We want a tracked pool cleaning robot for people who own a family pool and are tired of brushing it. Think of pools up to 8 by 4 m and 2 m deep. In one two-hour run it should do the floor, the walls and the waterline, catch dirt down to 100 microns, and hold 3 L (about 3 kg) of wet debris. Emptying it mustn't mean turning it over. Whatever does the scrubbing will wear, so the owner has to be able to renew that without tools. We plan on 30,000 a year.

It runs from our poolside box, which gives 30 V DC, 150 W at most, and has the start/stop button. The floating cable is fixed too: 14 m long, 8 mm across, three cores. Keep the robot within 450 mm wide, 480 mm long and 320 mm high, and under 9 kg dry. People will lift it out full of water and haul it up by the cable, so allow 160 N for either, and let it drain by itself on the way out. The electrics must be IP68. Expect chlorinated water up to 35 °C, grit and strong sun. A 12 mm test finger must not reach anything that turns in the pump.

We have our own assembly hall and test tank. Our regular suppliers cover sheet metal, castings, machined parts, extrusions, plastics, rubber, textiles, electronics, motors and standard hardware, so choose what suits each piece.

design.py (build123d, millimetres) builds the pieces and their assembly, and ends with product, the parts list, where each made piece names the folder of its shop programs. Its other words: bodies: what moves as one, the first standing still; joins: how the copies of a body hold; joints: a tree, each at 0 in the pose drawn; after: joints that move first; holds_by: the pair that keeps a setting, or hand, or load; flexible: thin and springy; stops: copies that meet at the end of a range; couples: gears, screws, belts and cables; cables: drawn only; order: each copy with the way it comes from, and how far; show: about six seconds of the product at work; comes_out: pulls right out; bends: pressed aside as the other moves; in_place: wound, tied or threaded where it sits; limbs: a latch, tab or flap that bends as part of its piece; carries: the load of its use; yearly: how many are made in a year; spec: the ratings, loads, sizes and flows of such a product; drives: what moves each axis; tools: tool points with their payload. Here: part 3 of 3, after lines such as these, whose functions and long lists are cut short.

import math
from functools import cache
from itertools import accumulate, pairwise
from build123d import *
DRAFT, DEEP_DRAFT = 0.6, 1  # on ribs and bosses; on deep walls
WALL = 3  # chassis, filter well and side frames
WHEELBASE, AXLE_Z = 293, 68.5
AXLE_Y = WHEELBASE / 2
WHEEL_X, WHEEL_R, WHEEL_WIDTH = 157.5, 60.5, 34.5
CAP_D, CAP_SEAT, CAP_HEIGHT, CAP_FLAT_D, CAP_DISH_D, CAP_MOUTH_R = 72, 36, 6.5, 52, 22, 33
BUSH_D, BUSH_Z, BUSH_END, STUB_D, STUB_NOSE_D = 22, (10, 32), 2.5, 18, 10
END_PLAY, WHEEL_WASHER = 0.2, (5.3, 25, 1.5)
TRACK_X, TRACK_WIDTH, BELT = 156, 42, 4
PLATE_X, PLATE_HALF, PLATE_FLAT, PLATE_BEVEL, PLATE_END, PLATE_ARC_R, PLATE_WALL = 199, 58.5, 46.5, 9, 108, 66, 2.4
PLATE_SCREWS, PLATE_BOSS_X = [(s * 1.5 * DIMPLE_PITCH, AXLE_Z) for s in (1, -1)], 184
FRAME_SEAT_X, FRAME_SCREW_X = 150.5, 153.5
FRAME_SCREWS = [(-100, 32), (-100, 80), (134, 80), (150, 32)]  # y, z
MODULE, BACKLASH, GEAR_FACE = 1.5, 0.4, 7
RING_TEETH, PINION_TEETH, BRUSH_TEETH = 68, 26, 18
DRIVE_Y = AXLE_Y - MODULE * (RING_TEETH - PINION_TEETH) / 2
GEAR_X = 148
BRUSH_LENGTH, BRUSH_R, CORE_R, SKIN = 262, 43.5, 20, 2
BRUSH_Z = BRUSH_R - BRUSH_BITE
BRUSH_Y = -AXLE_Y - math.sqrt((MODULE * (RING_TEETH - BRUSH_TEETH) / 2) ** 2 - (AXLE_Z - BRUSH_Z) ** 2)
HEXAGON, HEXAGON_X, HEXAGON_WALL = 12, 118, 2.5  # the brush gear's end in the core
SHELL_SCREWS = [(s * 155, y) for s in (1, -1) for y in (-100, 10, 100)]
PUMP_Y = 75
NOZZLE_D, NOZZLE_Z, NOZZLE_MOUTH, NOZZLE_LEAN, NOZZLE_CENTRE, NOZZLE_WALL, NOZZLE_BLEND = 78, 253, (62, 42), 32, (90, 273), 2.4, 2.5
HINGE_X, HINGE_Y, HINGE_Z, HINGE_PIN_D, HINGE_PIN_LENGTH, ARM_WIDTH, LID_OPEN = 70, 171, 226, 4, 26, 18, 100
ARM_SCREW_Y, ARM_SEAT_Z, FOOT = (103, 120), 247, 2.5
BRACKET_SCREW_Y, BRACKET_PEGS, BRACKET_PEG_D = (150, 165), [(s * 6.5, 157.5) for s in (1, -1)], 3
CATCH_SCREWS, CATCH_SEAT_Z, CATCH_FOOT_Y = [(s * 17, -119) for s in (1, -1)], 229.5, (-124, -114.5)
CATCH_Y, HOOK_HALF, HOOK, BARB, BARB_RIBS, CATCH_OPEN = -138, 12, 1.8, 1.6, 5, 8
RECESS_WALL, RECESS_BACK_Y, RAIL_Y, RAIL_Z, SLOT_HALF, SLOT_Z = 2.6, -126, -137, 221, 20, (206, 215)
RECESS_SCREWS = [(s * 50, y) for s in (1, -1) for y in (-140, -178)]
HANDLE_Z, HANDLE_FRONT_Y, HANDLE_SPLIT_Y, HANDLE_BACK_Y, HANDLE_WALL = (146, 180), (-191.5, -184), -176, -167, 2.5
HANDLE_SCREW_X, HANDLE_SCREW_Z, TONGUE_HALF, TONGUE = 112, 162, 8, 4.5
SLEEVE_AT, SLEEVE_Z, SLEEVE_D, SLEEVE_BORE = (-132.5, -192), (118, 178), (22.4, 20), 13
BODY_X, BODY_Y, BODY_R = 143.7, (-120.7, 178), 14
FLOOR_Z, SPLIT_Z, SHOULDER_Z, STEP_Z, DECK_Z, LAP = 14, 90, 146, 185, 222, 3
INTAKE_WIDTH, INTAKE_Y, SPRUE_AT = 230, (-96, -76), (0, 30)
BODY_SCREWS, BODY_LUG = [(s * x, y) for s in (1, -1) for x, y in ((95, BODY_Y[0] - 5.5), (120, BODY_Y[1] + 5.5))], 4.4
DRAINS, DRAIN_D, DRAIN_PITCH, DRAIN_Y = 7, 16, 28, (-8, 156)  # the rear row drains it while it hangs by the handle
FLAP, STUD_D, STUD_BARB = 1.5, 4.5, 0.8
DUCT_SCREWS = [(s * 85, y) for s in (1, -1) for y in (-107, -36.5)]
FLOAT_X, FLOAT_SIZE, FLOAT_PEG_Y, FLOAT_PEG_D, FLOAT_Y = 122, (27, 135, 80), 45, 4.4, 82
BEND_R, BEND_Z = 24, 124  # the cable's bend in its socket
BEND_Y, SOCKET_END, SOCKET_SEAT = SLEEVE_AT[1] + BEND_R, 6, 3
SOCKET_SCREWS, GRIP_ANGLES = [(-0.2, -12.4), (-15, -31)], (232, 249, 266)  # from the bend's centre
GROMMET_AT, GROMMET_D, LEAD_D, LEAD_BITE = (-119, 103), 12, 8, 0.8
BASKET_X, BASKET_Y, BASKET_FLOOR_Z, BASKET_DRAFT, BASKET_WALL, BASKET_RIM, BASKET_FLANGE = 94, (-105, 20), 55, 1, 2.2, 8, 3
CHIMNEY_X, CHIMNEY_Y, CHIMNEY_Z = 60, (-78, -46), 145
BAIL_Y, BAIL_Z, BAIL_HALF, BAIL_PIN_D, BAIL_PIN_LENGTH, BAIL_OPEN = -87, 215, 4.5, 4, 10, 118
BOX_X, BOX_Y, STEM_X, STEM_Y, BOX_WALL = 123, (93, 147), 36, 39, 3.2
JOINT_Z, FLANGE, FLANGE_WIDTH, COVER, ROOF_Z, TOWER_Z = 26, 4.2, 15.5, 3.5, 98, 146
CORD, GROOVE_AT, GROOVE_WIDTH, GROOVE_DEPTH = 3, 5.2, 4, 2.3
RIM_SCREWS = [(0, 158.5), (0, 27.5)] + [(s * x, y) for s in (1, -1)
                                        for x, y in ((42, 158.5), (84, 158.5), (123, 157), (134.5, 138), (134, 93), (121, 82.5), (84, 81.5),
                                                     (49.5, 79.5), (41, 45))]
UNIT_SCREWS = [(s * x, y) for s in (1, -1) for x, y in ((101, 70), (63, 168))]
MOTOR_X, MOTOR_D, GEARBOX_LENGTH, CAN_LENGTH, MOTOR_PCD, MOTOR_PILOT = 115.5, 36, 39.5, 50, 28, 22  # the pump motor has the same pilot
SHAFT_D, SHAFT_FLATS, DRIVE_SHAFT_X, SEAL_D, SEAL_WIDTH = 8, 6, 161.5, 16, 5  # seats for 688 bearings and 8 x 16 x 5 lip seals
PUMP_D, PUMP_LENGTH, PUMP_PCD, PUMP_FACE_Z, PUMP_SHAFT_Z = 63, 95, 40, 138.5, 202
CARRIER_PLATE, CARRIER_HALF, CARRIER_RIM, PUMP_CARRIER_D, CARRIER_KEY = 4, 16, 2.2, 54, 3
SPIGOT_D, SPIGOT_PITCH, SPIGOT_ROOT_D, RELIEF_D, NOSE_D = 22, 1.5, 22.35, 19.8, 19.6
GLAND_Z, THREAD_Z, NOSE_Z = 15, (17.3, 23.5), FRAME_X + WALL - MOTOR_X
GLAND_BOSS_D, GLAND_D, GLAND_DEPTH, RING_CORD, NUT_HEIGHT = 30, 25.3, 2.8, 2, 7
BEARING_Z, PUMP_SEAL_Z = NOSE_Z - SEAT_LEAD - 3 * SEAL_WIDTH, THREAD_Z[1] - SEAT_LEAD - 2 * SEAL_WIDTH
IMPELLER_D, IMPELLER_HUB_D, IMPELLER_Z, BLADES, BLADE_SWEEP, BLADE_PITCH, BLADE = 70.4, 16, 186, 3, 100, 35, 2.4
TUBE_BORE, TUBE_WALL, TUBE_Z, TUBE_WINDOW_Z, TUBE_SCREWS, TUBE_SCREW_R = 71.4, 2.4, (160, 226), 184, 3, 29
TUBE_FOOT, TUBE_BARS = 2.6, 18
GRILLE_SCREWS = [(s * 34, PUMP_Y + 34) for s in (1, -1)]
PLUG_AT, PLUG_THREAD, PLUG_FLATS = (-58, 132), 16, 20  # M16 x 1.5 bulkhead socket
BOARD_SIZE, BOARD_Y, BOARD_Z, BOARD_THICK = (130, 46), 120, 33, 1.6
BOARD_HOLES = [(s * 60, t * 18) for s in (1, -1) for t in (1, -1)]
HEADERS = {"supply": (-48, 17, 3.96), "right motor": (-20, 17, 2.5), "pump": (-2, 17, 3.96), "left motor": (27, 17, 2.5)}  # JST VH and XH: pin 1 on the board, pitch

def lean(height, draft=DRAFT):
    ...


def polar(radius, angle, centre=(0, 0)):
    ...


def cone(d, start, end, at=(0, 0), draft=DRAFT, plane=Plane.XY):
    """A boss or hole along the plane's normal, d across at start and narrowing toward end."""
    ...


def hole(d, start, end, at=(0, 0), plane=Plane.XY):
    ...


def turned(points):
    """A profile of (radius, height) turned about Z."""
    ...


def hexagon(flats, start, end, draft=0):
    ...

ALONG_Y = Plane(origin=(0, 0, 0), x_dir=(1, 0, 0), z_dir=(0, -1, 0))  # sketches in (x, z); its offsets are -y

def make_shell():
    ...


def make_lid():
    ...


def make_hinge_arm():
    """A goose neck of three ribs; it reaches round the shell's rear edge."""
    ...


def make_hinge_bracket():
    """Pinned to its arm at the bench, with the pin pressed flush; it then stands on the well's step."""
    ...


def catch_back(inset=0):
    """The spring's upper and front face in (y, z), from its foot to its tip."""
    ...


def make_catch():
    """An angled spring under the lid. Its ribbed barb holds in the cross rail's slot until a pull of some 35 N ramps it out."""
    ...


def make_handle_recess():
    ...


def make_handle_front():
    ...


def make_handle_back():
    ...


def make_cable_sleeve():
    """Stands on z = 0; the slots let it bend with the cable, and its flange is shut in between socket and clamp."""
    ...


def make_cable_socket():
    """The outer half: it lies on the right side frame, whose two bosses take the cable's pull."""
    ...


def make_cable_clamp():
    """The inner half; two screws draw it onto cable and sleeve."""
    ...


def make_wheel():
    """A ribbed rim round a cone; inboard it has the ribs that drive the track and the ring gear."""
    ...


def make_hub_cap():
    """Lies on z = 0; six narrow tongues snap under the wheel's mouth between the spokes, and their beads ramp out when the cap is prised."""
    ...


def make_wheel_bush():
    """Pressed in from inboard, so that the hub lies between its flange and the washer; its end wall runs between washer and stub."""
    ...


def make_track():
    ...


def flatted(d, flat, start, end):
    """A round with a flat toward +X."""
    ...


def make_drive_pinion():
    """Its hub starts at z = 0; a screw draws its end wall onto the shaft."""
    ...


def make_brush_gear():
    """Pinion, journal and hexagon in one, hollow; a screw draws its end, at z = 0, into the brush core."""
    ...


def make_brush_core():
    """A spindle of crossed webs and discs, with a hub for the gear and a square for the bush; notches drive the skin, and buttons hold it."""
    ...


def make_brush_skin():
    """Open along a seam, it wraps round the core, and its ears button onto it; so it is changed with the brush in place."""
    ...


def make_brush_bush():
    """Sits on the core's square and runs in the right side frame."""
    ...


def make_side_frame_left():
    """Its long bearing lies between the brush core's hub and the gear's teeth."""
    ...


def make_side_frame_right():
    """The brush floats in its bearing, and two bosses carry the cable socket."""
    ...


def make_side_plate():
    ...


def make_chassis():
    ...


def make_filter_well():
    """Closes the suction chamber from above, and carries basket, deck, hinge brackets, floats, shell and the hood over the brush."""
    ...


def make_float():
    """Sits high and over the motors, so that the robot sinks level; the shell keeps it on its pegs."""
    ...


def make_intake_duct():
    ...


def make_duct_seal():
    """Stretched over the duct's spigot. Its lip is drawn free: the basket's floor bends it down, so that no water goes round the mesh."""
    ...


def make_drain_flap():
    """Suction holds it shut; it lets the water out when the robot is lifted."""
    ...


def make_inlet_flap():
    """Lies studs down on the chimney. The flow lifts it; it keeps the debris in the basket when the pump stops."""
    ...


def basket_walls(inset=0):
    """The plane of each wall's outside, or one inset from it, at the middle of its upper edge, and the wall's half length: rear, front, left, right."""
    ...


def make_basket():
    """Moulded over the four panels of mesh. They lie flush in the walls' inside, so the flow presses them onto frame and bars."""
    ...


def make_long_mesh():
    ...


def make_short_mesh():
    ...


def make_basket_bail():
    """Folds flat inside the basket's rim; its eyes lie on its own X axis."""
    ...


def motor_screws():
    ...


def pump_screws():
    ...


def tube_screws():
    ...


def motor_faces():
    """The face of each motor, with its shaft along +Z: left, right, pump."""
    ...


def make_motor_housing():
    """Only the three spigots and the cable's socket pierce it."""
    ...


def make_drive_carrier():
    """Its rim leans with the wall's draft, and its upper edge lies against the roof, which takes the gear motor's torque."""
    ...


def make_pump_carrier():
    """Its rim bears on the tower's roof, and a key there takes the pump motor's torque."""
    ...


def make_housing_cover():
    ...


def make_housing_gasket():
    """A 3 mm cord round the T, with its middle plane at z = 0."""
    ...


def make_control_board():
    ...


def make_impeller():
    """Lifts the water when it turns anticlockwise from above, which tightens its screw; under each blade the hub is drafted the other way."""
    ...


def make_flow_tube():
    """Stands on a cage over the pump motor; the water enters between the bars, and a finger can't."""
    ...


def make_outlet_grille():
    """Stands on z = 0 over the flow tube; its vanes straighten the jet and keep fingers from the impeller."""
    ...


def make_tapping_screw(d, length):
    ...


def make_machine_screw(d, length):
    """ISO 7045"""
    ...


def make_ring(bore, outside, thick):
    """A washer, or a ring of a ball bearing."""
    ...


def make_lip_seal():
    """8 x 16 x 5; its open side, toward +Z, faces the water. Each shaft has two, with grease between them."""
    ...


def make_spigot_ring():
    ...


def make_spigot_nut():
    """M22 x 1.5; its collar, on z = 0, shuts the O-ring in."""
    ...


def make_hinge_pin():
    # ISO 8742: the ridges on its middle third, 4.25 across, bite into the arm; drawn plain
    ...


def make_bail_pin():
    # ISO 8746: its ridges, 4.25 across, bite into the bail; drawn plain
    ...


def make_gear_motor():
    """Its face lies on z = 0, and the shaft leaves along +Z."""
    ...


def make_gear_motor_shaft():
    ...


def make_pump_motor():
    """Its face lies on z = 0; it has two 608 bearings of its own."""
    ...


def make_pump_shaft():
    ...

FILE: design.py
@cache
def make_bulkhead_socket():
    """Three poles, M16 x 1.5, with a sealing ring in its collar, which lies on z = 0."""
    with BuildPart() as socket:
        add(hexagon(PLUG_FLATS, 0, 4))
        add(hole(PLUG_THREAD, -9, 0))
        add(hole(14, 4, 14))
        add(flatted(10, 9, 6, 14), mode=Mode.SUBTRACT)
        with PolarLocations(3.5, 3):
            add(hole(1.6, -11.5, -9))  # solder cups
    return socket.part


@cache
def make_socket_nut():
    with BuildPart() as nut:
        add(hexagon(PLUG_FLATS, -4, 0))
        add(hole(PLUG_THREAD, -4, 0), mode=Mode.SUBTRACT)
    return nut.part


@cache
def make_cable_plug():
    """Keyed, right-angled and moulded onto the cable; it shares the socket's origin."""
    with BuildPart() as plug:
        add(turned([(7, 4), (10.5, 4), (10.5, 15), (8.5, 16), (8.5, 29, 4), (0, 29), (0, 14), (7, 14)]))
        add(flatted(9.9, 8.9, 6.5, 14))
        add(cone(13, 0, 26, (0, 22), 2, ALONG_Y))
    return plug.part


@cache
def make_grommet():
    """The wall lies under z = 0."""
    bore, neck, flange = LEAD_D / 2, GROMMET_D / 2, GROMMET_D / 2 + 2
    with BuildPart() as grommet:
        add(turned([(bore, 2, 0.4), (flange, 2, 0.8), (flange, 0, 0.8), (neck, 0), (neck, -WALL), (flange, -WALL, 0.8), (flange, -WALL - 2, 0.8),
                    (bore, -WALL - 2, 0.4)]))
    return grommet.part


# ---------------------------------------------------------------- Assembly

SIDES = (1, -1)  # left, right
WHEELS = [(side, end) for side in SIDES for end in (1, -1)]  # left rear, left front, right rear, right front


def outboard(side, x, y=0, z=AXLE_Z, turn=0):
    """Puts a piece's Z across the robot, pointing out on that side; turn is its X, from rearward toward upward."""
    return Location(Plane((side * x, y, z), x_dir=(0, side, 0), z_dir=(side, 0, 0))) * Rot(0, 0, turn if side > 0 else 180 - turn)


def on_axle(side, end, x):
    return outboard(side, x, end * AXLE_Y, AXLE_Z, 90 - 90 * end)


def from_below(at, z):
    return Location((*at, z), (180, 0, 0))


WASHER_X = WHEEL_X + BUSH_Z[1] + END_PLAY
MOTOR_FACES = [Location(face) for face in motor_faces()]
GEAR_FACES, PUMP_FACE = MOTOR_FACES[:2], MOTOR_FACES[2]
BEND_PLACE = Location(Plane((SLEEVE_AT[0], BEND_Y, BEND_Z), x_dir=(0, 1, 0), z_dir=(1, 0, 0)))
PLUG_PLACE = Location((*PLUG_AT, ROOF_Z + BOX_WALL), -90)

if __name__ == "__main__":
    assembly = Compound(children=[
        Location() * make_chassis(),  # Chassis-1
        Location() * make_filter_well(),  # Filter well-1
        Location() * make_shell(),  # Shell-1
        Location() * make_handle_recess(),  # Handle recess-1
        Location() * make_handle_front(),  # Handle front-1
        Location() * make_handle_back(),  # Handle back-1
        Location() * make_lid(),  # Lid-1
        Location() * make_catch(),  # Catch-1
        *[Location((s * HINGE_X, 0, 0)) * make_hinge_arm() for s in SIDES],  # Hinge arm
        *[Location((s * HINGE_X, 0, 0)) * make_hinge_bracket() for s in SIDES],  # Hinge bracket
        *[outboard(s, HINGE_X, HINGE_Y, HINGE_Z) * make_hinge_pin() for s in SIDES],  # Hinge pin
        *[Location((s * FLOAT_X, FLOAT_Y, SHOULDER_Z)) * make_float() for s in SIDES],  # Float
        Location((*SLEEVE_AT, SLEEVE_Z[0])) * make_cable_sleeve(),  # Cable sleeve-1
        BEND_PLACE * make_cable_socket(),  # Cable socket-1
        BEND_PLACE * make_cable_clamp(),  # Cable clamp-1
        Location((GROMMET_AT[0], BODY_Y[0] + lean(GROMMET_AT[1] - SPLIT_Z, DEEP_DRAFT), GROMMET_AT[1]), (90 - DEEP_DRAFT, 0, 0)) * make_grommet(),  # Grommet-1
        Location() * make_intake_duct(),  # Intake duct-1
        Location() * make_duct_seal(),  # Duct seal-1
        *[Location((0, y, FLOOR_Z)) * make_drain_flap() for y in DRAIN_Y],  # Drain flap
        Location() * make_basket(),  # Basket-1
        Location((0, BAIL_Y, BAIL_Z)) * make_basket_bail(),  # Basket bail-1
        *[outboard(s, BASKET_X + 0.1, BAIL_Y, BAIL_Z) * make_bail_pin() for s in SIDES],  # Bail pin
        Location((0, 0, CHIMNEY_Z), (0, 180, 0)) * make_inlet_flap(),  # Inlet flap-1
        *[Location(wall) * make_long_mesh() for wall, half in basket_walls(BASKET_WALL)[:2]],  # Long mesh
        *[Location(wall) * make_short_mesh() for wall, half in basket_walls(BASKET_WALL)[2:]],  # Short mesh
        Location() * make_side_frame_left(),  # Side frame left-1
        Location() * make_side_frame_right(),  # Side frame right-1
        *[outboard(s, PLATE_X) * make_side_plate() for s in SIDES],  # Side plate
        *[outboard(s, TRACK_X) * make_track() for s in SIDES],  # Track
        *[on_axle(s, e, WHEEL_X) * make_wheel() for s, e in WHEELS],  # Wheel
        *[on_axle(s, e, WHEEL_X) * make_wheel_bush() for s, e in WHEELS],  # Wheel bush
        *[on_axle(s, e, WHEEL_X + CAP_SEAT) * make_hub_cap() for s, e in WHEELS],  # Hub cap
        *[on_axle(s, e, WASHER_X) * make_ring(*WHEEL_WASHER) for s, e in WHEELS],  # Wheel washer
        *[on_axle(s, e, WASHER_X + WHEEL_WASHER[2]) * make_tapping_screw(4.2, 13) for s, e in WHEELS],  # Wheel screw
        *[outboard(s, GEAR_X, DRIVE_Y) * make_drive_pinion() for s in SIDES],  # Drive pinion
        *[outboard(s, WHEEL_X + GEAR_FACE, DRIVE_Y) * make_machine_screw(4, 10) for s in SIDES],  # Pinion screw
        outboard(1, HEXAGON_X, BRUSH_Y, BRUSH_Z) * make_brush_gear(),  # Brush gear-1
        outboard(1, HEXAGON_X + HEXAGON_WALL, BRUSH_Y, BRUSH_Z) * make_tapping_screw(3.5, 13),  # Gear screw-1
        outboard(1, 0, BRUSH_Y, BRUSH_Z) * make_brush_core(),  # Brush core-1
        outboard(1, 0, BRUSH_Y, BRUSH_Z) * make_brush_skin(),  # Brush skin-1
        outboard(-1, BRUSH_LENGTH / 2, BRUSH_Y, BRUSH_Z) * make_brush_bush(),  # Brush bush-1
        Location() * make_motor_housing(),  # Motor housing-1
        Location() * make_housing_cover(),  # Housing cover-1
        Location((0, 0, JOINT_Z + GROOVE_DEPTH / 2)) * make_housing_gasket(),  # Housing gasket-1
        Location((0, BOARD_Y, BOARD_Z)) * make_control_board(),  # Control board-1
        *[face * make_gear_motor() for face in GEAR_FACES],  # Gear motor
        *[face * make_gear_motor_shaft() for face in GEAR_FACES],  # Gear motor shaft
        *[face * make_drive_carrier() for face in GEAR_FACES],  # Drive carrier
        *[face * Pos(*at, CARRIER_PLATE) * make_machine_screw(3, 10) for face in GEAR_FACES for at in motor_screws()],  # Motor screw
        *[face * Pos(0, 0, BEARING_Z) * make_ring(11, SEAL_D, SEAL_WIDTH) for face in GEAR_FACES],  # Bearing outer ring
        *[face * Pos(0, 0, BEARING_Z) * make_ring(SHAFT_D, 10.6, SEAL_WIDTH) for face in GEAR_FACES],  # Bearing inner ring
        *[face * Pos(0, 0, BEARING_Z + k * SEAL_WIDTH) * make_lip_seal() for face in GEAR_FACES for k in (1, 2)],  # Lip seal
        *[PUMP_FACE * Pos(0, 0, PUMP_SEAL_Z + k * SEAL_WIDTH) * make_lip_seal() for k in (0, 1)],  # Lip seal
        PUMP_FACE * make_pump_motor(),  # Pump motor-1
        PUMP_FACE * make_pump_shaft(),  # Pump shaft-1
        PUMP_FACE * make_pump_carrier(),  # Pump carrier-1
        *[PUMP_FACE * Pos(*at, CARRIER_PLATE) * make_machine_screw(4, 10) for at in pump_screws()],  # Pump screw
        *[face * Pos(0, 0, GLAND_Z - GLAND_DEPTH + RING_CORD / 2) * make_spigot_ring() for face in MOTOR_FACES],  # Spigot ring
        *[face * Pos(0, 0, GLAND_Z) * make_spigot_nut() for face in MOTOR_FACES],  # Spigot nut
        Location((0, PUMP_Y, IMPELLER_Z)) * make_impeller(),  # Impeller-1
        Location((0, PUMP_Y, PUMP_SHAFT_Z + 3)) * make_machine_screw(4, 10),  # Impeller screw-1
        Location((0, PUMP_Y, 0)) * make_flow_tube(),  # Flow tube-1
        Location((0, PUMP_Y, DECK_Z)) * make_outlet_grille(),  # Outlet grille-1
        PLUG_PLACE * make_bulkhead_socket(),  # Bulkhead socket-1
        Location((*PLUG_AT, ROOF_Z)) * make_socket_nut(),  # Socket nut-1
        PLUG_PLACE * make_cable_plug(),  # Cable plug-1
        *[from_below(at, JOINT_Z - COVER) * make_tapping_screw(2.9, 13) for at in RIM_SCREWS],  # Rim screw
        *[Location((x, BOARD_Y + y, BOARD_Z + BOARD_THICK)) * make_tapping_screw(2.9, 9.5) for x, y in BOARD_HOLES],  # Board screw
        *[Location((*at, TUBE_Z[0] + TUBE_FOOT)) * make_tapping_screw(2.9, 9.5) for at in tube_screws()],  # Tube screw
        *[Location((*at, JOINT_Z + FLANGE)) * make_tapping_screw(3.5, 13) for at in UNIT_SCREWS],  # Unit screw
        *[from_below(at, FLOOR_Z) * make_tapping_screw(3.5, 13) for at in DUCT_SCREWS],  # Duct screw
        *[Location((*at, DECK_Z + 2.6)) * make_tapping_screw(3.5, 13) for at in GRILLE_SCREWS],  # Grille screw
        *[outboard(s, FRAME_SCREW_X, *at) * make_tapping_screw(3.5, 13) for s in SIDES for at in FRAME_SCREWS],  # Frame screw
        *[from_below(at, SPLIT_Z - BODY_LUG) * make_tapping_screw(3.5, 16) for at in BODY_SCREWS],  # Body screw
        *[outboard(-s, WALL - PLATE_BOSS_X, *at) * make_tapping_screw(3.5, 13) for s in SIDES for at in PLATE_SCREWS],  # Plate screw
        *[from_below(at, SHOULDER_Z - WALL) * make_tapping_screw(3.5, 16) for at in SHELL_SCREWS],  # Shell screw
        *[from_below(at, SPLIT_Z) * make_tapping_screw(3.5, 16) for at in RECESS_SCREWS],  # Recess screw
        *[Location((s * HANDLE_SCREW_X, HANDLE_SPLIT_Y, HANDLE_SCREW_Z), (90, 0, 0)) * make_tapping_screw(3.5, 16) for s in SIDES],  # Handle screw
        *[BEND_PLACE * Pos(*at, SOCKET_SEAT) * make_tapping_screw(3.5, 16) for at in SOCKET_SCREWS],  # Clamp screw
        *[from_below((s * HINGE_X, y), ARM_SEAT_Z - FOOT) * make_tapping_screw(2.9, 9.5) for s in SIDES for y in ARM_SCREW_Y],  # Arm screw
        *[from_below((s * HINGE_X, y), STEP_Z - WALL) * make_tapping_screw(3.5, 13) for s in SIDES for y in BRACKET_SCREW_Y],  # Bracket screw
        *[from_below(at, CATCH_SEAT_Z - FOOT) * make_tapping_screw(2.9, 9.5) for at in CATCH_SCREWS],  # Catch screw
    ])


# ---------------------------------------------------------------- Product

UP, DOWN, FORWARD, REARWARD, ACROSS = [0, 0, 1], [0, 0, -1], [0, -1, 0], [0, 1, 0], [1, 0, 0]
GREY, DARK, BLACK, WHITE, BLUE = "#8a888e plastic", "#525054 plastic", "#262626 plastic", "#eeeeea plastic", "#1e90f0 plastic"
POM = "acetal (POM)"
GEAR_MOTOR = "planetary gear motor 36 mm, 30 V, 71:1, 80 rpm, 1.5 N m, 0.75 A, 50 mm can, stainless shaft made to order"
PUMP_MOTOR = "brushed DC pump motor 63 mm, 30 V, 55 W, 2600 rpm, 0.2 N m, 2.4 A, two 608 bearings, stainless shaft made to order"
CONNECTOR = "IP68 bulkhead socket M16, 3 poles, 10 A, with sealing ring and nut"
DRIVE_RATIO = RING_TEETH / PINION_TEETH

MADE = {
    "Chassis": ("PP-GF30", BLACK), "Filter well": ("PP-GF30", BLACK), "Shell": ("ASA", GREY), "Lid": ("ASA", GREY), "Handle recess": ("ASA", DARK),
    "Handle front": ("ASA", BLUE), "Handle back": ("ASA", BLUE), "Catch": (POM, DARK), "Hinge arm": (POM, DARK), "Hinge bracket": ("PP-GF30", BLACK),
    "Cable sleeve": ("TPE", "black rubber"), "Cable socket": ("PP-GF30", BLACK), "Cable clamp": ("PP-GF30", BLACK), "Float": ("foam", "dark grey foam"),
    "Intake duct": ("PP", BLACK), "Duct seal": ("TPE", "black rubber"), "Drain flap": ("TPE", "black rubber"),
    "Basket": ("PP", BLACK), "Basket bail": (POM, BLACK), "Inlet flap": ("TPE", "black rubber"),
    "Long mesh": ("fabric", "white fabric"), "Short mesh": ("fabric", "white fabric"),  # polyester
    "Side frame left": ("PP-GF30", BLACK), "Side frame right": ("PP-GF30", BLACK), "Side plate": ("PP", "#343434 plastic"),
    "Track": ("TPU", "black rubber"),
    "Wheel": ("PP", BLACK), "Wheel bush": (POM, WHITE), "Hub cap": ("PP", "#343434 plastic"), "Drive pinion": (POM, WHITE),
    "Brush gear": (POM, WHITE), "Brush core": ("PP", BLACK), "Brush bush": (POM, BLACK),
    "Brush skin": ("TPE", "#a3a09e plastic"),
    "Motor housing": ("PP-GF30", BLACK), "Drive carrier": ("PP-GF30", BLACK), "Pump carrier": ("PP-GF30", BLACK), "Housing cover": ("PP-GF30", BLACK),
    "Housing gasket": ("rubber EPDM", "black rubber"), "Control board": ("FR4", "green"),
    "Impeller": ("PP-GF30", BLACK), "Flow tube": ("PP-GF30", BLACK), "Outlet grille": ("PP", BLACK),
}
STAINLESS = {
    "TAPPING 2.9x9.5": ["Board screw", "Tube screw", "Arm screw", "Catch screw"],
    "TAPPING 2.9x13": ["Rim screw"],
    "TAPPING 3.5x13": ["Unit screw", "Duct screw", "Grille screw", "Frame screw", "Plate screw", "Gear screw", "Bracket screw"],
    "TAPPING 3.5x16": ["Body screw", "Shell screw", "Recess screw", "Handle screw", "Clamp screw"],
    "TAPPING 4.2x13": ["Wheel screw"],
    "ISO7045 M3x10": ["Motor screw"],  # with a locking patch
    "ISO7045 M4x10": ["Pump screw", "Pinion screw", "Impeller screw"],  # with a locking patch
    "penny washer M5, 25 x 1.5, stainless": ["Wheel washer"],
    "centre-grooved pin ISO8742 4 x 26, stainless": ["Hinge pin"],
    "grooved pin 4 x 10, round head, stainless, ISO 8746": ["Bail pin"],
}


def copies(name, first, last=None):
    """Copies first to last; one number gives as many from the first."""
    return [f"{name}-{k}" for k in (range(first, last + 1) if last else range(1, first + 1))]


def put(names, way=None, travel=30):
    return {"put": [names] if isinstance(names, str) else names} | ({"from": way, "travel": travel} if way else {})


def tapped(d, pitch, at, start, end):
    return {"male": False, "d": d, "pitch": pitch, "from": [*at, start], "to": [*at, end]}


def lead(d, finish, *points):
    return {"d": d, "finish": finish, "through": [["frame", list(at), list(way)] for at, way in points]}


def wheel_parts(k):
    return [f"Wheel-{k}", f"Wheel bush-{k}", f"Hub cap-{k}"]


def axle(name, body, y, z=AXLE_Z, side=1):
    return {"name": name, "type": "hinge", "on": "frame", "moves": body, "at": [side * WHEEL_X, y, z], "axis": ACROSS}


def motor_steps(n, out, motor, carrier, screws, bearing, way_in):
    """Each motor gets its carrier, bearing and seals at the bench, all from the shaft's end; then it goes into the housing as one."""
    # The bearing is drawn on by the thread in the shaft's end, under a sleeve that bears on both rings; the seals go over a thimble.
    # The O-ring goes on with silicone grease, over a thimble that covers the spigot's thread.
    bench = [put(motor), put(carrier, out, 70), put(screws, out, 70), *([put(bearing, out, 50)] if bearing else []),
             *[put(name, out, 70) for name in copies("Lip seal", 2 * n - 1, 2 * n)]]
    return [{"group": f"motor {n}", "steps": bench}, {"put": [f"@motor {n}"], "path": way_in}, put(f"Spigot ring-{n}", out, 60),
            put(f"Spigot nut-{n}", out, 60)]


def gear_motor_steps(n, side):
    return motor_steps(n, [side, 0, 0], [f"Gear motor-{n}", f"Gear motor shaft-{n}"], f"Drive carrier-{n}", copies("Motor screw", 4 * n - 3, 4 * n),
                       [f"Bearing outer ring-{n}", f"Bearing inner ring-{n}"], [[-side * (DRIVE_SHAFT_X - BOX_X + 1), 0, 0], [0, 0, -80]])


def hinge_steps(n):
    return [{"group": f"hinge {n}", "steps": [put(f"Hinge arm-{n}"), put(f"Hinge bracket-{n}", DOWN), put(f"Hinge pin-{n}", ACROSS)]},
            put(f"@hinge {n}", DOWN)]


def side_frame_steps(n, side, name):
    out, group = [side, 0, 0], f"{name} with plate"
    return [{"group": group, "steps": [put(f"{name}-1"), put(f"Side plate-{n}", out),
                                       put(copies("Plate screw", 2 * n - 1, 2 * n), [-side, 0, 0], 60)]},
            put("@" + group, out, 70), put(copies("Frame screw", 4 * n - 3, 4 * n), out, 50)]


def track_steps(n, side):
    out = [side, 0, 0]
    steps = [put(f"Drive pinion-{n}", out, 50), put(f"Pinion screw-{n}", out, 50), put(f"Track-{n}", out, 60)]
    for k in (2 * n - 1, 2 * n):
        steps += [{"group": f"wheel {k}", "steps": [put(f"Wheel-{k}"), put(f"Wheel bush-{k}", [-side, 0, 0], 40)]}, put(f"@wheel {k}", out, 60),
                  put(f"Wheel washer-{k}", out), put(f"Wheel screw-{k}", out), put(f"Hub cap-{k}", out)]
    return steps


def header_pin(name, pin):
    x, y, pitch = HEADERS[name]
    return (x + pin * pitch, BOARD_Y + y, BOARD_Z + BOARD_THICK)


def motor_leads(name, side):
    """From the board's plug in a long loop behind the gear motor, and back to the two terminals on its end."""
    end, out, back = side * (MOTOR_X - GEARBOX_LENGTH - CAN_LENGTH - 5), (side, 0, 0), (-side, 0, 0)
    low, high = AXLE_Z - 14, AXLE_Z + 10
    return [lead(1.5, colour, (header_pin(name, pin), UP), ((side * 42, lane, low), out), ((side * 85, lane, low), out), ((side * 85, lane, high), back),
                 ((side * 28, lane, high), back), ((side * (16 - 3 * pin), DRIVE_Y + 20 - 8 * pin, high - 3), (0, -1, -0.3)),
                 ((end, DRIVE_Y + 12 - 22.5 * pin, AXLE_Z), (side, -0.6, -0.4)))
            for pin, (colour, lane) in enumerate((("red rubber", BOX_Y[1] - 4.8), ("black rubber", BOX_Y[1] - 2.8)))]


def pump_leads():
    """They arch up between the gear motors."""
    tab, (_, y, _) = PUMP_FACE_Z - PUMP_LENGTH - 6, header_pin("pump", 0)
    return [lead(2, colour, (header_pin("pump", pin), UP), ((s * 3, y, ROOF_Z - 15), UP), ((s * 3, y - 18, ROOF_Z - 15), DOWN),
                 ((s * 3, y - 18, tab + 14), DOWN), ((s * 16, y - 37, tab + 2), (s * 0.3, -1, 0)), ((s * 20, PUMP_Y, tab), FORWARD))
            for pin, (s, colour) in enumerate(((-1, "red rubber"), (1, "black rubber")))]


def supply_leads():
    """From the socket's cups in a loop behind the right gear motor."""
    out, high, low = (-1, 0, 0), AXLE_Z + 13, AXLE_Z - 3
    return [lead(2, colour, ((*polar(3.5, angle, PLUG_AT), ROOF_Z + BOX_WALL - 11.5), DOWN), ((PLUG_AT[0] - 18, lane, high), out),
                 ((13 - MOTOR_X, lane, high), out), ((13 - MOTOR_X, lane, low), ACROSS), ((header_pin("supply", k)[0] - 14, lane, low), ACROSS),
                 (header_pin("supply", k), DOWN))
            for k, (colour, angle, lane) in enumerate((("red rubber", 270, BOX_Y[1] - 11.5), ("black rubber", 150, BOX_Y[1] - 9.3),
                                                       ("white rubber", 30, BOX_Y[1] - 7.1)))]


CATCH_ROOT_Y = (CATCH_Y + CATCH_FOOT_Y[0]) / 2
PLUG_Z = ROOF_Z + BOX_WALL + 22
SPIGOT_THREAD = {"threads": [tapped(SPIGOT_D, SPIGOT_PITCH, (0, 0), *THREAD_Z) | {"male": True}]}
THREADED = {"Drive carrier": SPIGOT_THREAD, "Pump carrier": SPIGOT_THREAD}

product = {
    "name": "Tracked pool cleaning robot",
    "yearly": 30000,
    "pieces": {
        **{name: {"folder": name.lower().replace(" ", "_"), "material": material, "finish": finish} | THREADED.get(name, {})
           for name, (material, finish) in MADE.items()},
        **{name: {"bought": size, "material": "stainless steel 316", "finish": "stainless steel"} for size, names in STAINLESS.items()
           for name in names},
        "Bearing outer ring": {"bought": "BEARING 688"},
        "Bearing inner ring": {"bought": "BEARING 688"},
        "Lip seal": {"bought": "rotary shaft seal 8 x 16 x 5, FKM, rubber-covered, stainless spring", "material": "rubber FKM",
                     "finish": "black rubber", "grams": 2},
        "Spigot ring": {"bought": "ORING 22x2", "material": "rubber EPDM", "finish": "black rubber"},
        "Spigot nut": {"bought": "lock nut M22 x 1.5 with collar, hexagon 27, polyamide", "material": "PA6-GF30", "finish": BLACK, "grams": 3,
                       "threads": [tapped(SPIGOT_D, SPIGOT_PITCH, (0, 0), NUT_HEIGHT, 1.5)]},
        "Grommet": {"bought": "rubber grommet for a 12 mm hole, 12 x 8, 3 mm panel", "material": "rubber", "finish": "black rubber", "grams": 1.03,
                    "flexible": True},
        "Gear motor": {"bought": GEAR_MOTOR, "material": "steel", "finish": "zinc steel", "grams": 350,
                       "threads": [tapped(3, 0.5, at, 0, -7) for at in motor_screws()]},
        "Gear motor shaft": {"bought": GEAR_MOTOR, "material": "stainless steel 316", "finish": "stainless steel", "grams": 19,
                             "threads": [tapped(4, 0.7, (0, 0), DRIVE_SHAFT_X - MOTOR_X, DRIVE_SHAFT_X - MOTOR_X - 10)]},
        "Pump motor": {"bought": PUMP_MOTOR, "material": "steel", "finish": "zinc steel", "grams": 1150,
                       "threads": [tapped(4, 0.7, at, 0, -8) for at in pump_screws()]},
        "Pump shaft": {"bought": PUMP_MOTOR, "material": "stainless steel 316", "finish": "stainless steel", "grams": 24,
                       "threads": [tapped(4, 0.7, (0, 0), PUMP_SHAFT_Z - PUMP_FACE_Z, PUMP_SHAFT_Z - PUMP_FACE_Z - 10)]},
        "Bulkhead socket": {"bought": CONNECTOR, "material": "PA6", "finish": BLACK, "grams": 9,
                            "threads": [tapped(PLUG_THREAD, 1.5, (0, 0), 0, -9) | {"male": True}]},
        "Socket nut": {"bought": CONNECTOR, "material": "PA6", "finish": BLACK, "grams": 1, "threads": [tapped(PLUG_THREAD, 1.5, (0, 0), 0, -4)]},
        "Cable plug": {"bought": "IP68 right-angle plug, 3 poles, 10 A, moulded on 14 m of floating cable after sleeve and grommet are threaded on",
                       "material": "PA6", "finish": BLACK, "grams": 14},
    },
    "bodies": {
        "frame": ["Chassis-1"],
        "left rear wheel": wheel_parts(1),
        "left front wheel": wheel_parts(2),
        "right rear wheel": wheel_parts(3),
        "right front wheel": wheel_parts(4),
        **{f"{side} pinion": [f"Gear motor shaft-{n}", f"Bearing inner ring-{n}", f"Drive pinion-{n}", f"Pinion screw-{n}"]
           for n, side in ((1, "left"), (2, "right"))},
        "brush": ["Brush core-1", "Brush skin-1", "Brush gear-1", "Gear screw-1", "Brush bush-1"],
        "impeller": ["Pump shaft-1", "Impeller-1", "Impeller screw-1"],
        "lid": ["Lid-1", "Catch-1", *copies("Hinge arm", 2), *copies("Hinge pin", 2), *copies("Arm screw", 4), *copies("Catch screw", 2)],
        "basket": ["Basket-1", "Inlet flap-1", *copies("Long mesh", 2), *copies("Short mesh", 2)],
        "bail": ["Basket bail-1", *copies("Bail pin", 2)],
    },
    "joins": [
        ["Handle front-1", "Handle back-1", "weld"],
        ["Brush skin-1", "Brush core-1", "snap"],
        ["Duct seal-1", "Intake duct-1", "press"],
        ["Cable sleeve-1", "Cable clamp-1", "clamp"],
        ["Cable plug-1", "Bulkhead socket-1", "press"],  # pushed on, then locked by its own screw collar
        *[[name, "Chassis-1", "snap"] for name in copies("Drain flap", 2)],
        ["Inlet flap-1", "Basket-1", "snap"],
        *[[name, "Basket bail-1", "press"] for name in copies("Bail pin", 2)],
        *[[f"Hinge pin-{n}", f"Hinge arm-{n}", "press"] for n in (1, 2)],
        *[[name, "Basket-1", "overmould"] for name in copies("Long mesh", 2) + copies("Short mesh", 2)],
        *[[name, "Filter well-1", "press"] for name in copies("Float", 2)],
        *[[name, f"Drive carrier-{n}", "press"] for n in (1, 2) for name in (*copies("Lip seal", 2 * n - 1, 2 * n), f"Bearing outer ring-{n}")],
        *[[name, "Pump carrier-1", "press"] for name in copies("Lip seal", 5, 6)],
        *[[f"Bearing inner ring-{n}", f"Gear motor shaft-{n}", "press"] for n in (1, 2)],
        *[[f"{name}-{k}", f"Wheel-{k}", how] for k in range(1, 5) for name, how in (("Wheel bush", "press"), ("Hub cap", "snap"))],
    ],
    "joints": [
        axle("left track", "left rear wheel", AXLE_Y),
        axle("left front wheel", "left front wheel", -AXLE_Y),
        axle("left motor", "left pinion", DRIVE_Y),
        axle("right track", "right rear wheel", AXLE_Y, side=-1),
        axle("right front wheel", "right front wheel", -AXLE_Y, side=-1),
        axle("right motor", "right pinion", DRIVE_Y, side=-1),
        axle("brush", "brush", BRUSH_Y, BRUSH_Z),
        {"name": "impeller", "type": "hinge", "on": "frame", "moves": "impeller", "at": [0, PUMP_Y, IMPELLER_Z], "axis": UP},
        {"name": "lid", "type": "hinge", "on": "frame", "moves": "lid", "at": [0, HINGE_Y, HINGE_Z], "axis": [-1, 0, 0], "range": [0, LID_OPEN],
         "after": {"catch": CATCH_OPEN}, "holds_by": "hand"},
        {"name": "basket", "type": "slide", "on": "frame", "moves": "basket", "at": [0, sum(BASKET_Y) / 2, DECK_Z], "axis": UP, "range": [0, 210],
         "comes_out": True, "holds_by": "hand",
         "after": {"catch": CATCH_OPEN, "lid": LID_OPEN}},
        {"name": "bail", "type": "hinge", "on": "basket", "moves": "bail", "at": [0, BAIL_Y, BAIL_Z], "axis": ACROSS, "range": [0, BAIL_OPEN],
         "holds_by": "hand",
         "after": {"catch": CATCH_OPEN, "lid": LID_OPEN}},
    ],
    "stops": [
        {"joint": "lid", "at": 0, "between": ["Lid-1", "Basket-1"]},
        {"joint": "lid", "at": LID_OPEN, "between": ["Hinge arm-1", "Shell-1"]},
        {"joint": "basket", "at": 0, "between": ["Basket-1", "Filter well-1"]},
        *[{"joint": "bail", "at": at, "between": ["Basket bail-1", "Basket-1"]} for at in (0, BAIL_OPEN)],
    ],

    "limbs": [
        {"name": "catch", "of": "Catch-1", "box": [[-HOOK_HALF - 1, CATCH_Y - 3, SLOT_Z[0]], [HOOK_HALF + 1, CATCH_ROOT_Y, CATCH_SEAT_Z + 1]],
         "at": [0, CATCH_ROOT_Y, catch_back(HOOK / 2)[0][1]], "axis": [-1, 0, 0], "range": [0, CATCH_OPEN]},
        {"name": "inlet flap", "of": "Inlet flap-1", "box": [[-CHIMNEY_X - 1, CHIMNEY_Y[0] + 10, -FLAP - 1], [CHIMNEY_X + 1, CHIMNEY_Y[1] + 2, 1]],
         "at": [0, CHIMNEY_Y[0] + 10, CHIMNEY_Z + FLAP], "axis": ACROSS, "range": [0, 70]},
        *[{"name": f"{end} drain flap", "of": f"Drain flap-{n}", "box": [[-BODY_X, -14, -FLAP - 1], [BODY_X, DRAIN_D, 1]],
           "at": [0, y - 14, FLOOR_Z - FLAP], "axis": [-1, 0, 0], "range": [0, 20]} for n, end, y in zip((1, 2), ("front", "rear"), DRAIN_Y)],
    ],
    "couples": [
        {"follows": "left motor", "drive": "left track", "ratio": DRIVE_RATIO, "between": ["Drive pinion-1", "Wheel-1"]},
        {"follows": "right motor", "drive": "right track", "ratio": DRIVE_RATIO, "between": ["Drive pinion-2", "Wheel-3"]},
        {"follows": "left front wheel", "drive": "left track", "between": ["Wheel-2", "Wheel-1"], "belt": "Track-1"},
        {"follows": "right front wheel", "drive": "right track", "between": ["Wheel-4", "Wheel-3"], "belt": "Track-2"},
        {"follows": "brush", "drive": "left front wheel", "ratio": RING_TEETH / BRUSH_TEETH, "between": ["Brush gear-1", "Wheel-2"]},
    ],
    "bends": [["Duct seal-1", "Basket-1"]],
    # A track: 1.5 N m and 80 rpm through 26 to 68 teeth, at 90%; its driver limits it to 1.5 times that torque.
    # A jammed brush so gets 1.4 N m at most: 104 N on its gear's teeth, 32 MPa, and 5 MPa in hexagon and core.
    "drives": [
        *[{"joint": f"{side} track", "by": [f"Gear motor-{n}", f"Gear motor shaft-{n}"], "rated": 3.5, "peak": 5.3, "speed": 183}
          for n, side in ((1, "left"), (2, "right"))],
        {"joint": "impeller", "by": ["Pump motor-1", "Pump shaft-1"], "rated": 0.2, "peak": 0.5, "speed": 15600},
    ],
    "tools": [{"on": "Basket-1", "at": [0, sum(BASKET_Y) / 2, (BASKET_FLOOR_Z + DECK_Z) / 2], "payload_kg": 3}],  # 3 L of wet debris
    # Supply: 30 V DC, 5 A, from the poolside box, whose start/stop button cuts it; the box is a cabinet of its own.
    # The floating cable (supply, return, data; drawn from the sleeve's foot inward) runs by clamp and grommet to the plug, and from the socket to J1
    # and the 5 A fuse F1. All of it lies in the lower half, so it is changed whole, with sleeve and grommet, once the upper half is lifted off.
    # Rails on the board: 30 V for the motors; 5 V, 20 mA from U1 for gate driver and comparators; 3.3 V, 10 mA from U2 for the controller U3 and the
    # accelerometer U7. The data core swings 30 V: Q2 sends and U8 receives, so the 1 V that the return core drops doesn't matter.
    # Left gear motor, 0.75 A, limited to 1.1 A: H-bridge U4, shunt R1, plug J2. Right gear motor, the same: H-bridge U5, shunt R2, plug J3.
    # Pump motor, 2.4 A: switch Q1 with gate driver U6 and diode D2, shunt R3, plug J4. U8 chops it at 2.7 A from the supply, so its peak torque
    # is for starting only (5.9 A in the motor at 46% duty). There is no brake, encoder or fan.
    # The supply gives 3.9 A with all drives at their rating, and 4.9 A with all at their limit.
    # The leads in the box are soldered to motors and socket at the bench, and each has a loop that lets the cover lie beside the housing.
    "cables": [
        lead(LEAD_D, "light grey rubber", ((*SLEEVE_AT, BEND_Z), DOWN),
             *[((SLEEVE_AT[0], *polar(BEND_R, a, (BEND_Y, BEND_Z))), (0, *polar(1, a + 90))) for a in (210, 240, 270)],
             ((SLEEVE_AT[0], BEND_Y + SOCKET_END, BEND_Z - BEND_R), REARWARD),
             ((GROMMET_AT[0], BODY_Y[0] - 2, GROMMET_AT[1]), REARWARD), ((GROMMET_AT[0], BODY_Y[0] + 12, GROMMET_AT[1]), REARWARD),
             ((GROMMET_AT[0], BASKET_Y[0] + 65, SPLIT_Z - 10), REARWARD), ((GROMMET_AT[0], PLUG_AT[1] - 35, PLUG_Z), REARWARD),
             ((PLUG_AT[0] - 26, PLUG_AT[1], PLUG_Z), ACROSS)),
        *supply_leads(),
        *motor_leads("left motor", 1),
        *motor_leads("right motor", -1),
        *pump_leads(),
    ],
    "order": [
        put("Chassis-1"),
        put(copies("Drain flap", 2), DOWN),
        put("Intake duct-1", UP, 90),
        put(copies("Duct screw", 4), DOWN),
        put("Duct seal-1", UP),
        *side_frame_steps(1, 1, "Side frame left"),
        put("Brush gear-1", ACROSS, 60),
        {"group": "brush", "steps": [put("Brush core-1"), {"put": ["Brush skin-1"], "in_place": "wound"}, put("Brush bush-1", [-1, 0, 0], 40)]},
        put("@brush", [-1, 0, 0], 330),
        put("Gear screw-1", ACROSS, 70),
        *side_frame_steps(2, -1, "Side frame right"),
        {"group": "motor unit", "steps": [
            put("Motor housing-1"),
            put("Bulkhead socket-1", UP),
            put("Socket nut-1", DOWN, 90),
            *gear_motor_steps(1, 1),
            *gear_motor_steps(2, -1),
            *motor_steps(3, UP, ["Pump motor-1", "Pump shaft-1"], "Pump carrier-1", copies("Pump screw", 4), None, [[0, 0, -190]]),
            put("Housing gasket-1", DOWN),
            {"group": "cover with board", "steps": [put("Housing cover-1"), put("Control board-1", UP), put(copies("Board screw", 4), UP)]},
            put("@cover with board", DOWN),
            put(copies("Rim screw", len(RIM_SCREWS)), DOWN),
            put("Flow tube-1", UP, 60),
            put(copies("Tube screw", TUBE_SCREWS), UP, 80),
            put("Impeller-1", UP, 50),
            put("Impeller screw-1", UP, 40)]},
        put("@motor unit", UP, 120),
        put(copies("Unit screw", 4), UP, 90),
        *track_steps(1, 1),
        *track_steps(2, -1),
        put("Cable plug-1", UP),
        put("Grommet-1", UP),
        put("Cable socket-1", ACROSS),
        put("Cable sleeve-1", ACROSS),
        put("Cable clamp-1", ACROSS),
        put(copies("Clamp screw", 2), ACROSS),
        {"group": "upper half", "steps": [
            put("Filter well-1"),
            put(copies("Float", 2), UP),
            {"group": "shell with handle", "steps": [
                put("Shell-1"),
                {"group": "recess with handle", "steps": [
                    put("Handle recess-1"),
                    {"group": "handle", "steps": [put("Handle back-1"), put("Handle front-1", FORWARD)]},
                    put("@handle", FORWARD, 40),
                    put(copies("Handle screw", 2), FORWARD)]},
                {"put": ["@recess with handle"], "path": [[0, 100, 0], [0, 0, -140]]}]},
            put("@shell with handle", UP, 160),
            put(copies("Shell screw", len(SHELL_SCREWS)), DOWN, 80),
            put(copies("Recess screw", 4), DOWN),
            put("Outlet grille-1", UP, 40),
            put(copies("Grille screw", 2), UP, 50),
            {"group": "basket", "steps": [
                put(copies("Long mesh", 2) + copies("Short mesh", 2)),
                put("Basket-1", DOWN, 170),  # moulded round them
                put("Inlet flap-1", UP, 100),
                put("Basket bail-1", UP),
                put("Bail pin-1", ACROSS),
                put("Bail pin-2", [-1, 0, 0])]},
            put("@basket", UP, 210),
            {"group": "lid", "steps": [put("Lid-1"), *hinge_steps(1), *hinge_steps(2), put(copies("Arm screw", 4), DOWN), put("Catch-1", DOWN),
                                       put(copies("Catch screw", 2), DOWN)]},
            {"put": ["@lid"], "path": [[0, 0, 12], [0, -14, 0], [0, 0, 70]]},
            put(copies("Bracket screw", 4), DOWN, 110)]},
        put("@upper half", UP, 220),
        put(copies("Body screw", len(BODY_SCREWS)), DOWN, 80),
    ],
    "show": [
        {"move": {"impeller": 720, "inlet flap": 60}, "seconds": 0.3, "steady": True},
        {"move": {"left track": 360, "right track": 360, "impeller": 3600}, "seconds": 2, "steady": True},
        {"move": {"left track": 540, "right track": 180, "impeller": 5040}, "seconds": 1, "steady": True},
        {"move": {"catch": CATCH_OPEN, "inlet flap": 0}, "seconds": 0.3},
        {"move": {"lid": LID_OPEN}, "seconds": 1},
        {"move": {"bail": 90}, "seconds": 0.5},
        {"move": {"basket": 170}, "seconds": 1},
    ],
    "carries": [{"on": ["Basket-1"], "newtons": 30}],
    "spec": {
        "size": [400, 430, None], "grams": 7500, "volts": 30, "watts": 150, "ip": 68,
        # The flooded robot, lifted level and hanging by its handle, and hauled up by its cable
        "loads": [{"on": on, "newtons": 160, "way": way} for on, way in (("Handle back-1", UP), ("Handle back-1", FORWARD), ("Cable socket-1", UP))],
        "flows": [{"of": "water", "bar": 0.05, "in": [0, sum(INTAKE_Y) / 2, FLOOR_Z + 2], "out": [0, NOZZLE_CENTRE[0] - 3, NOZZLE_CENTRE[1] - 4],
                   "open": {"inlet flap": 70}, "bore": 12}],
    },
}
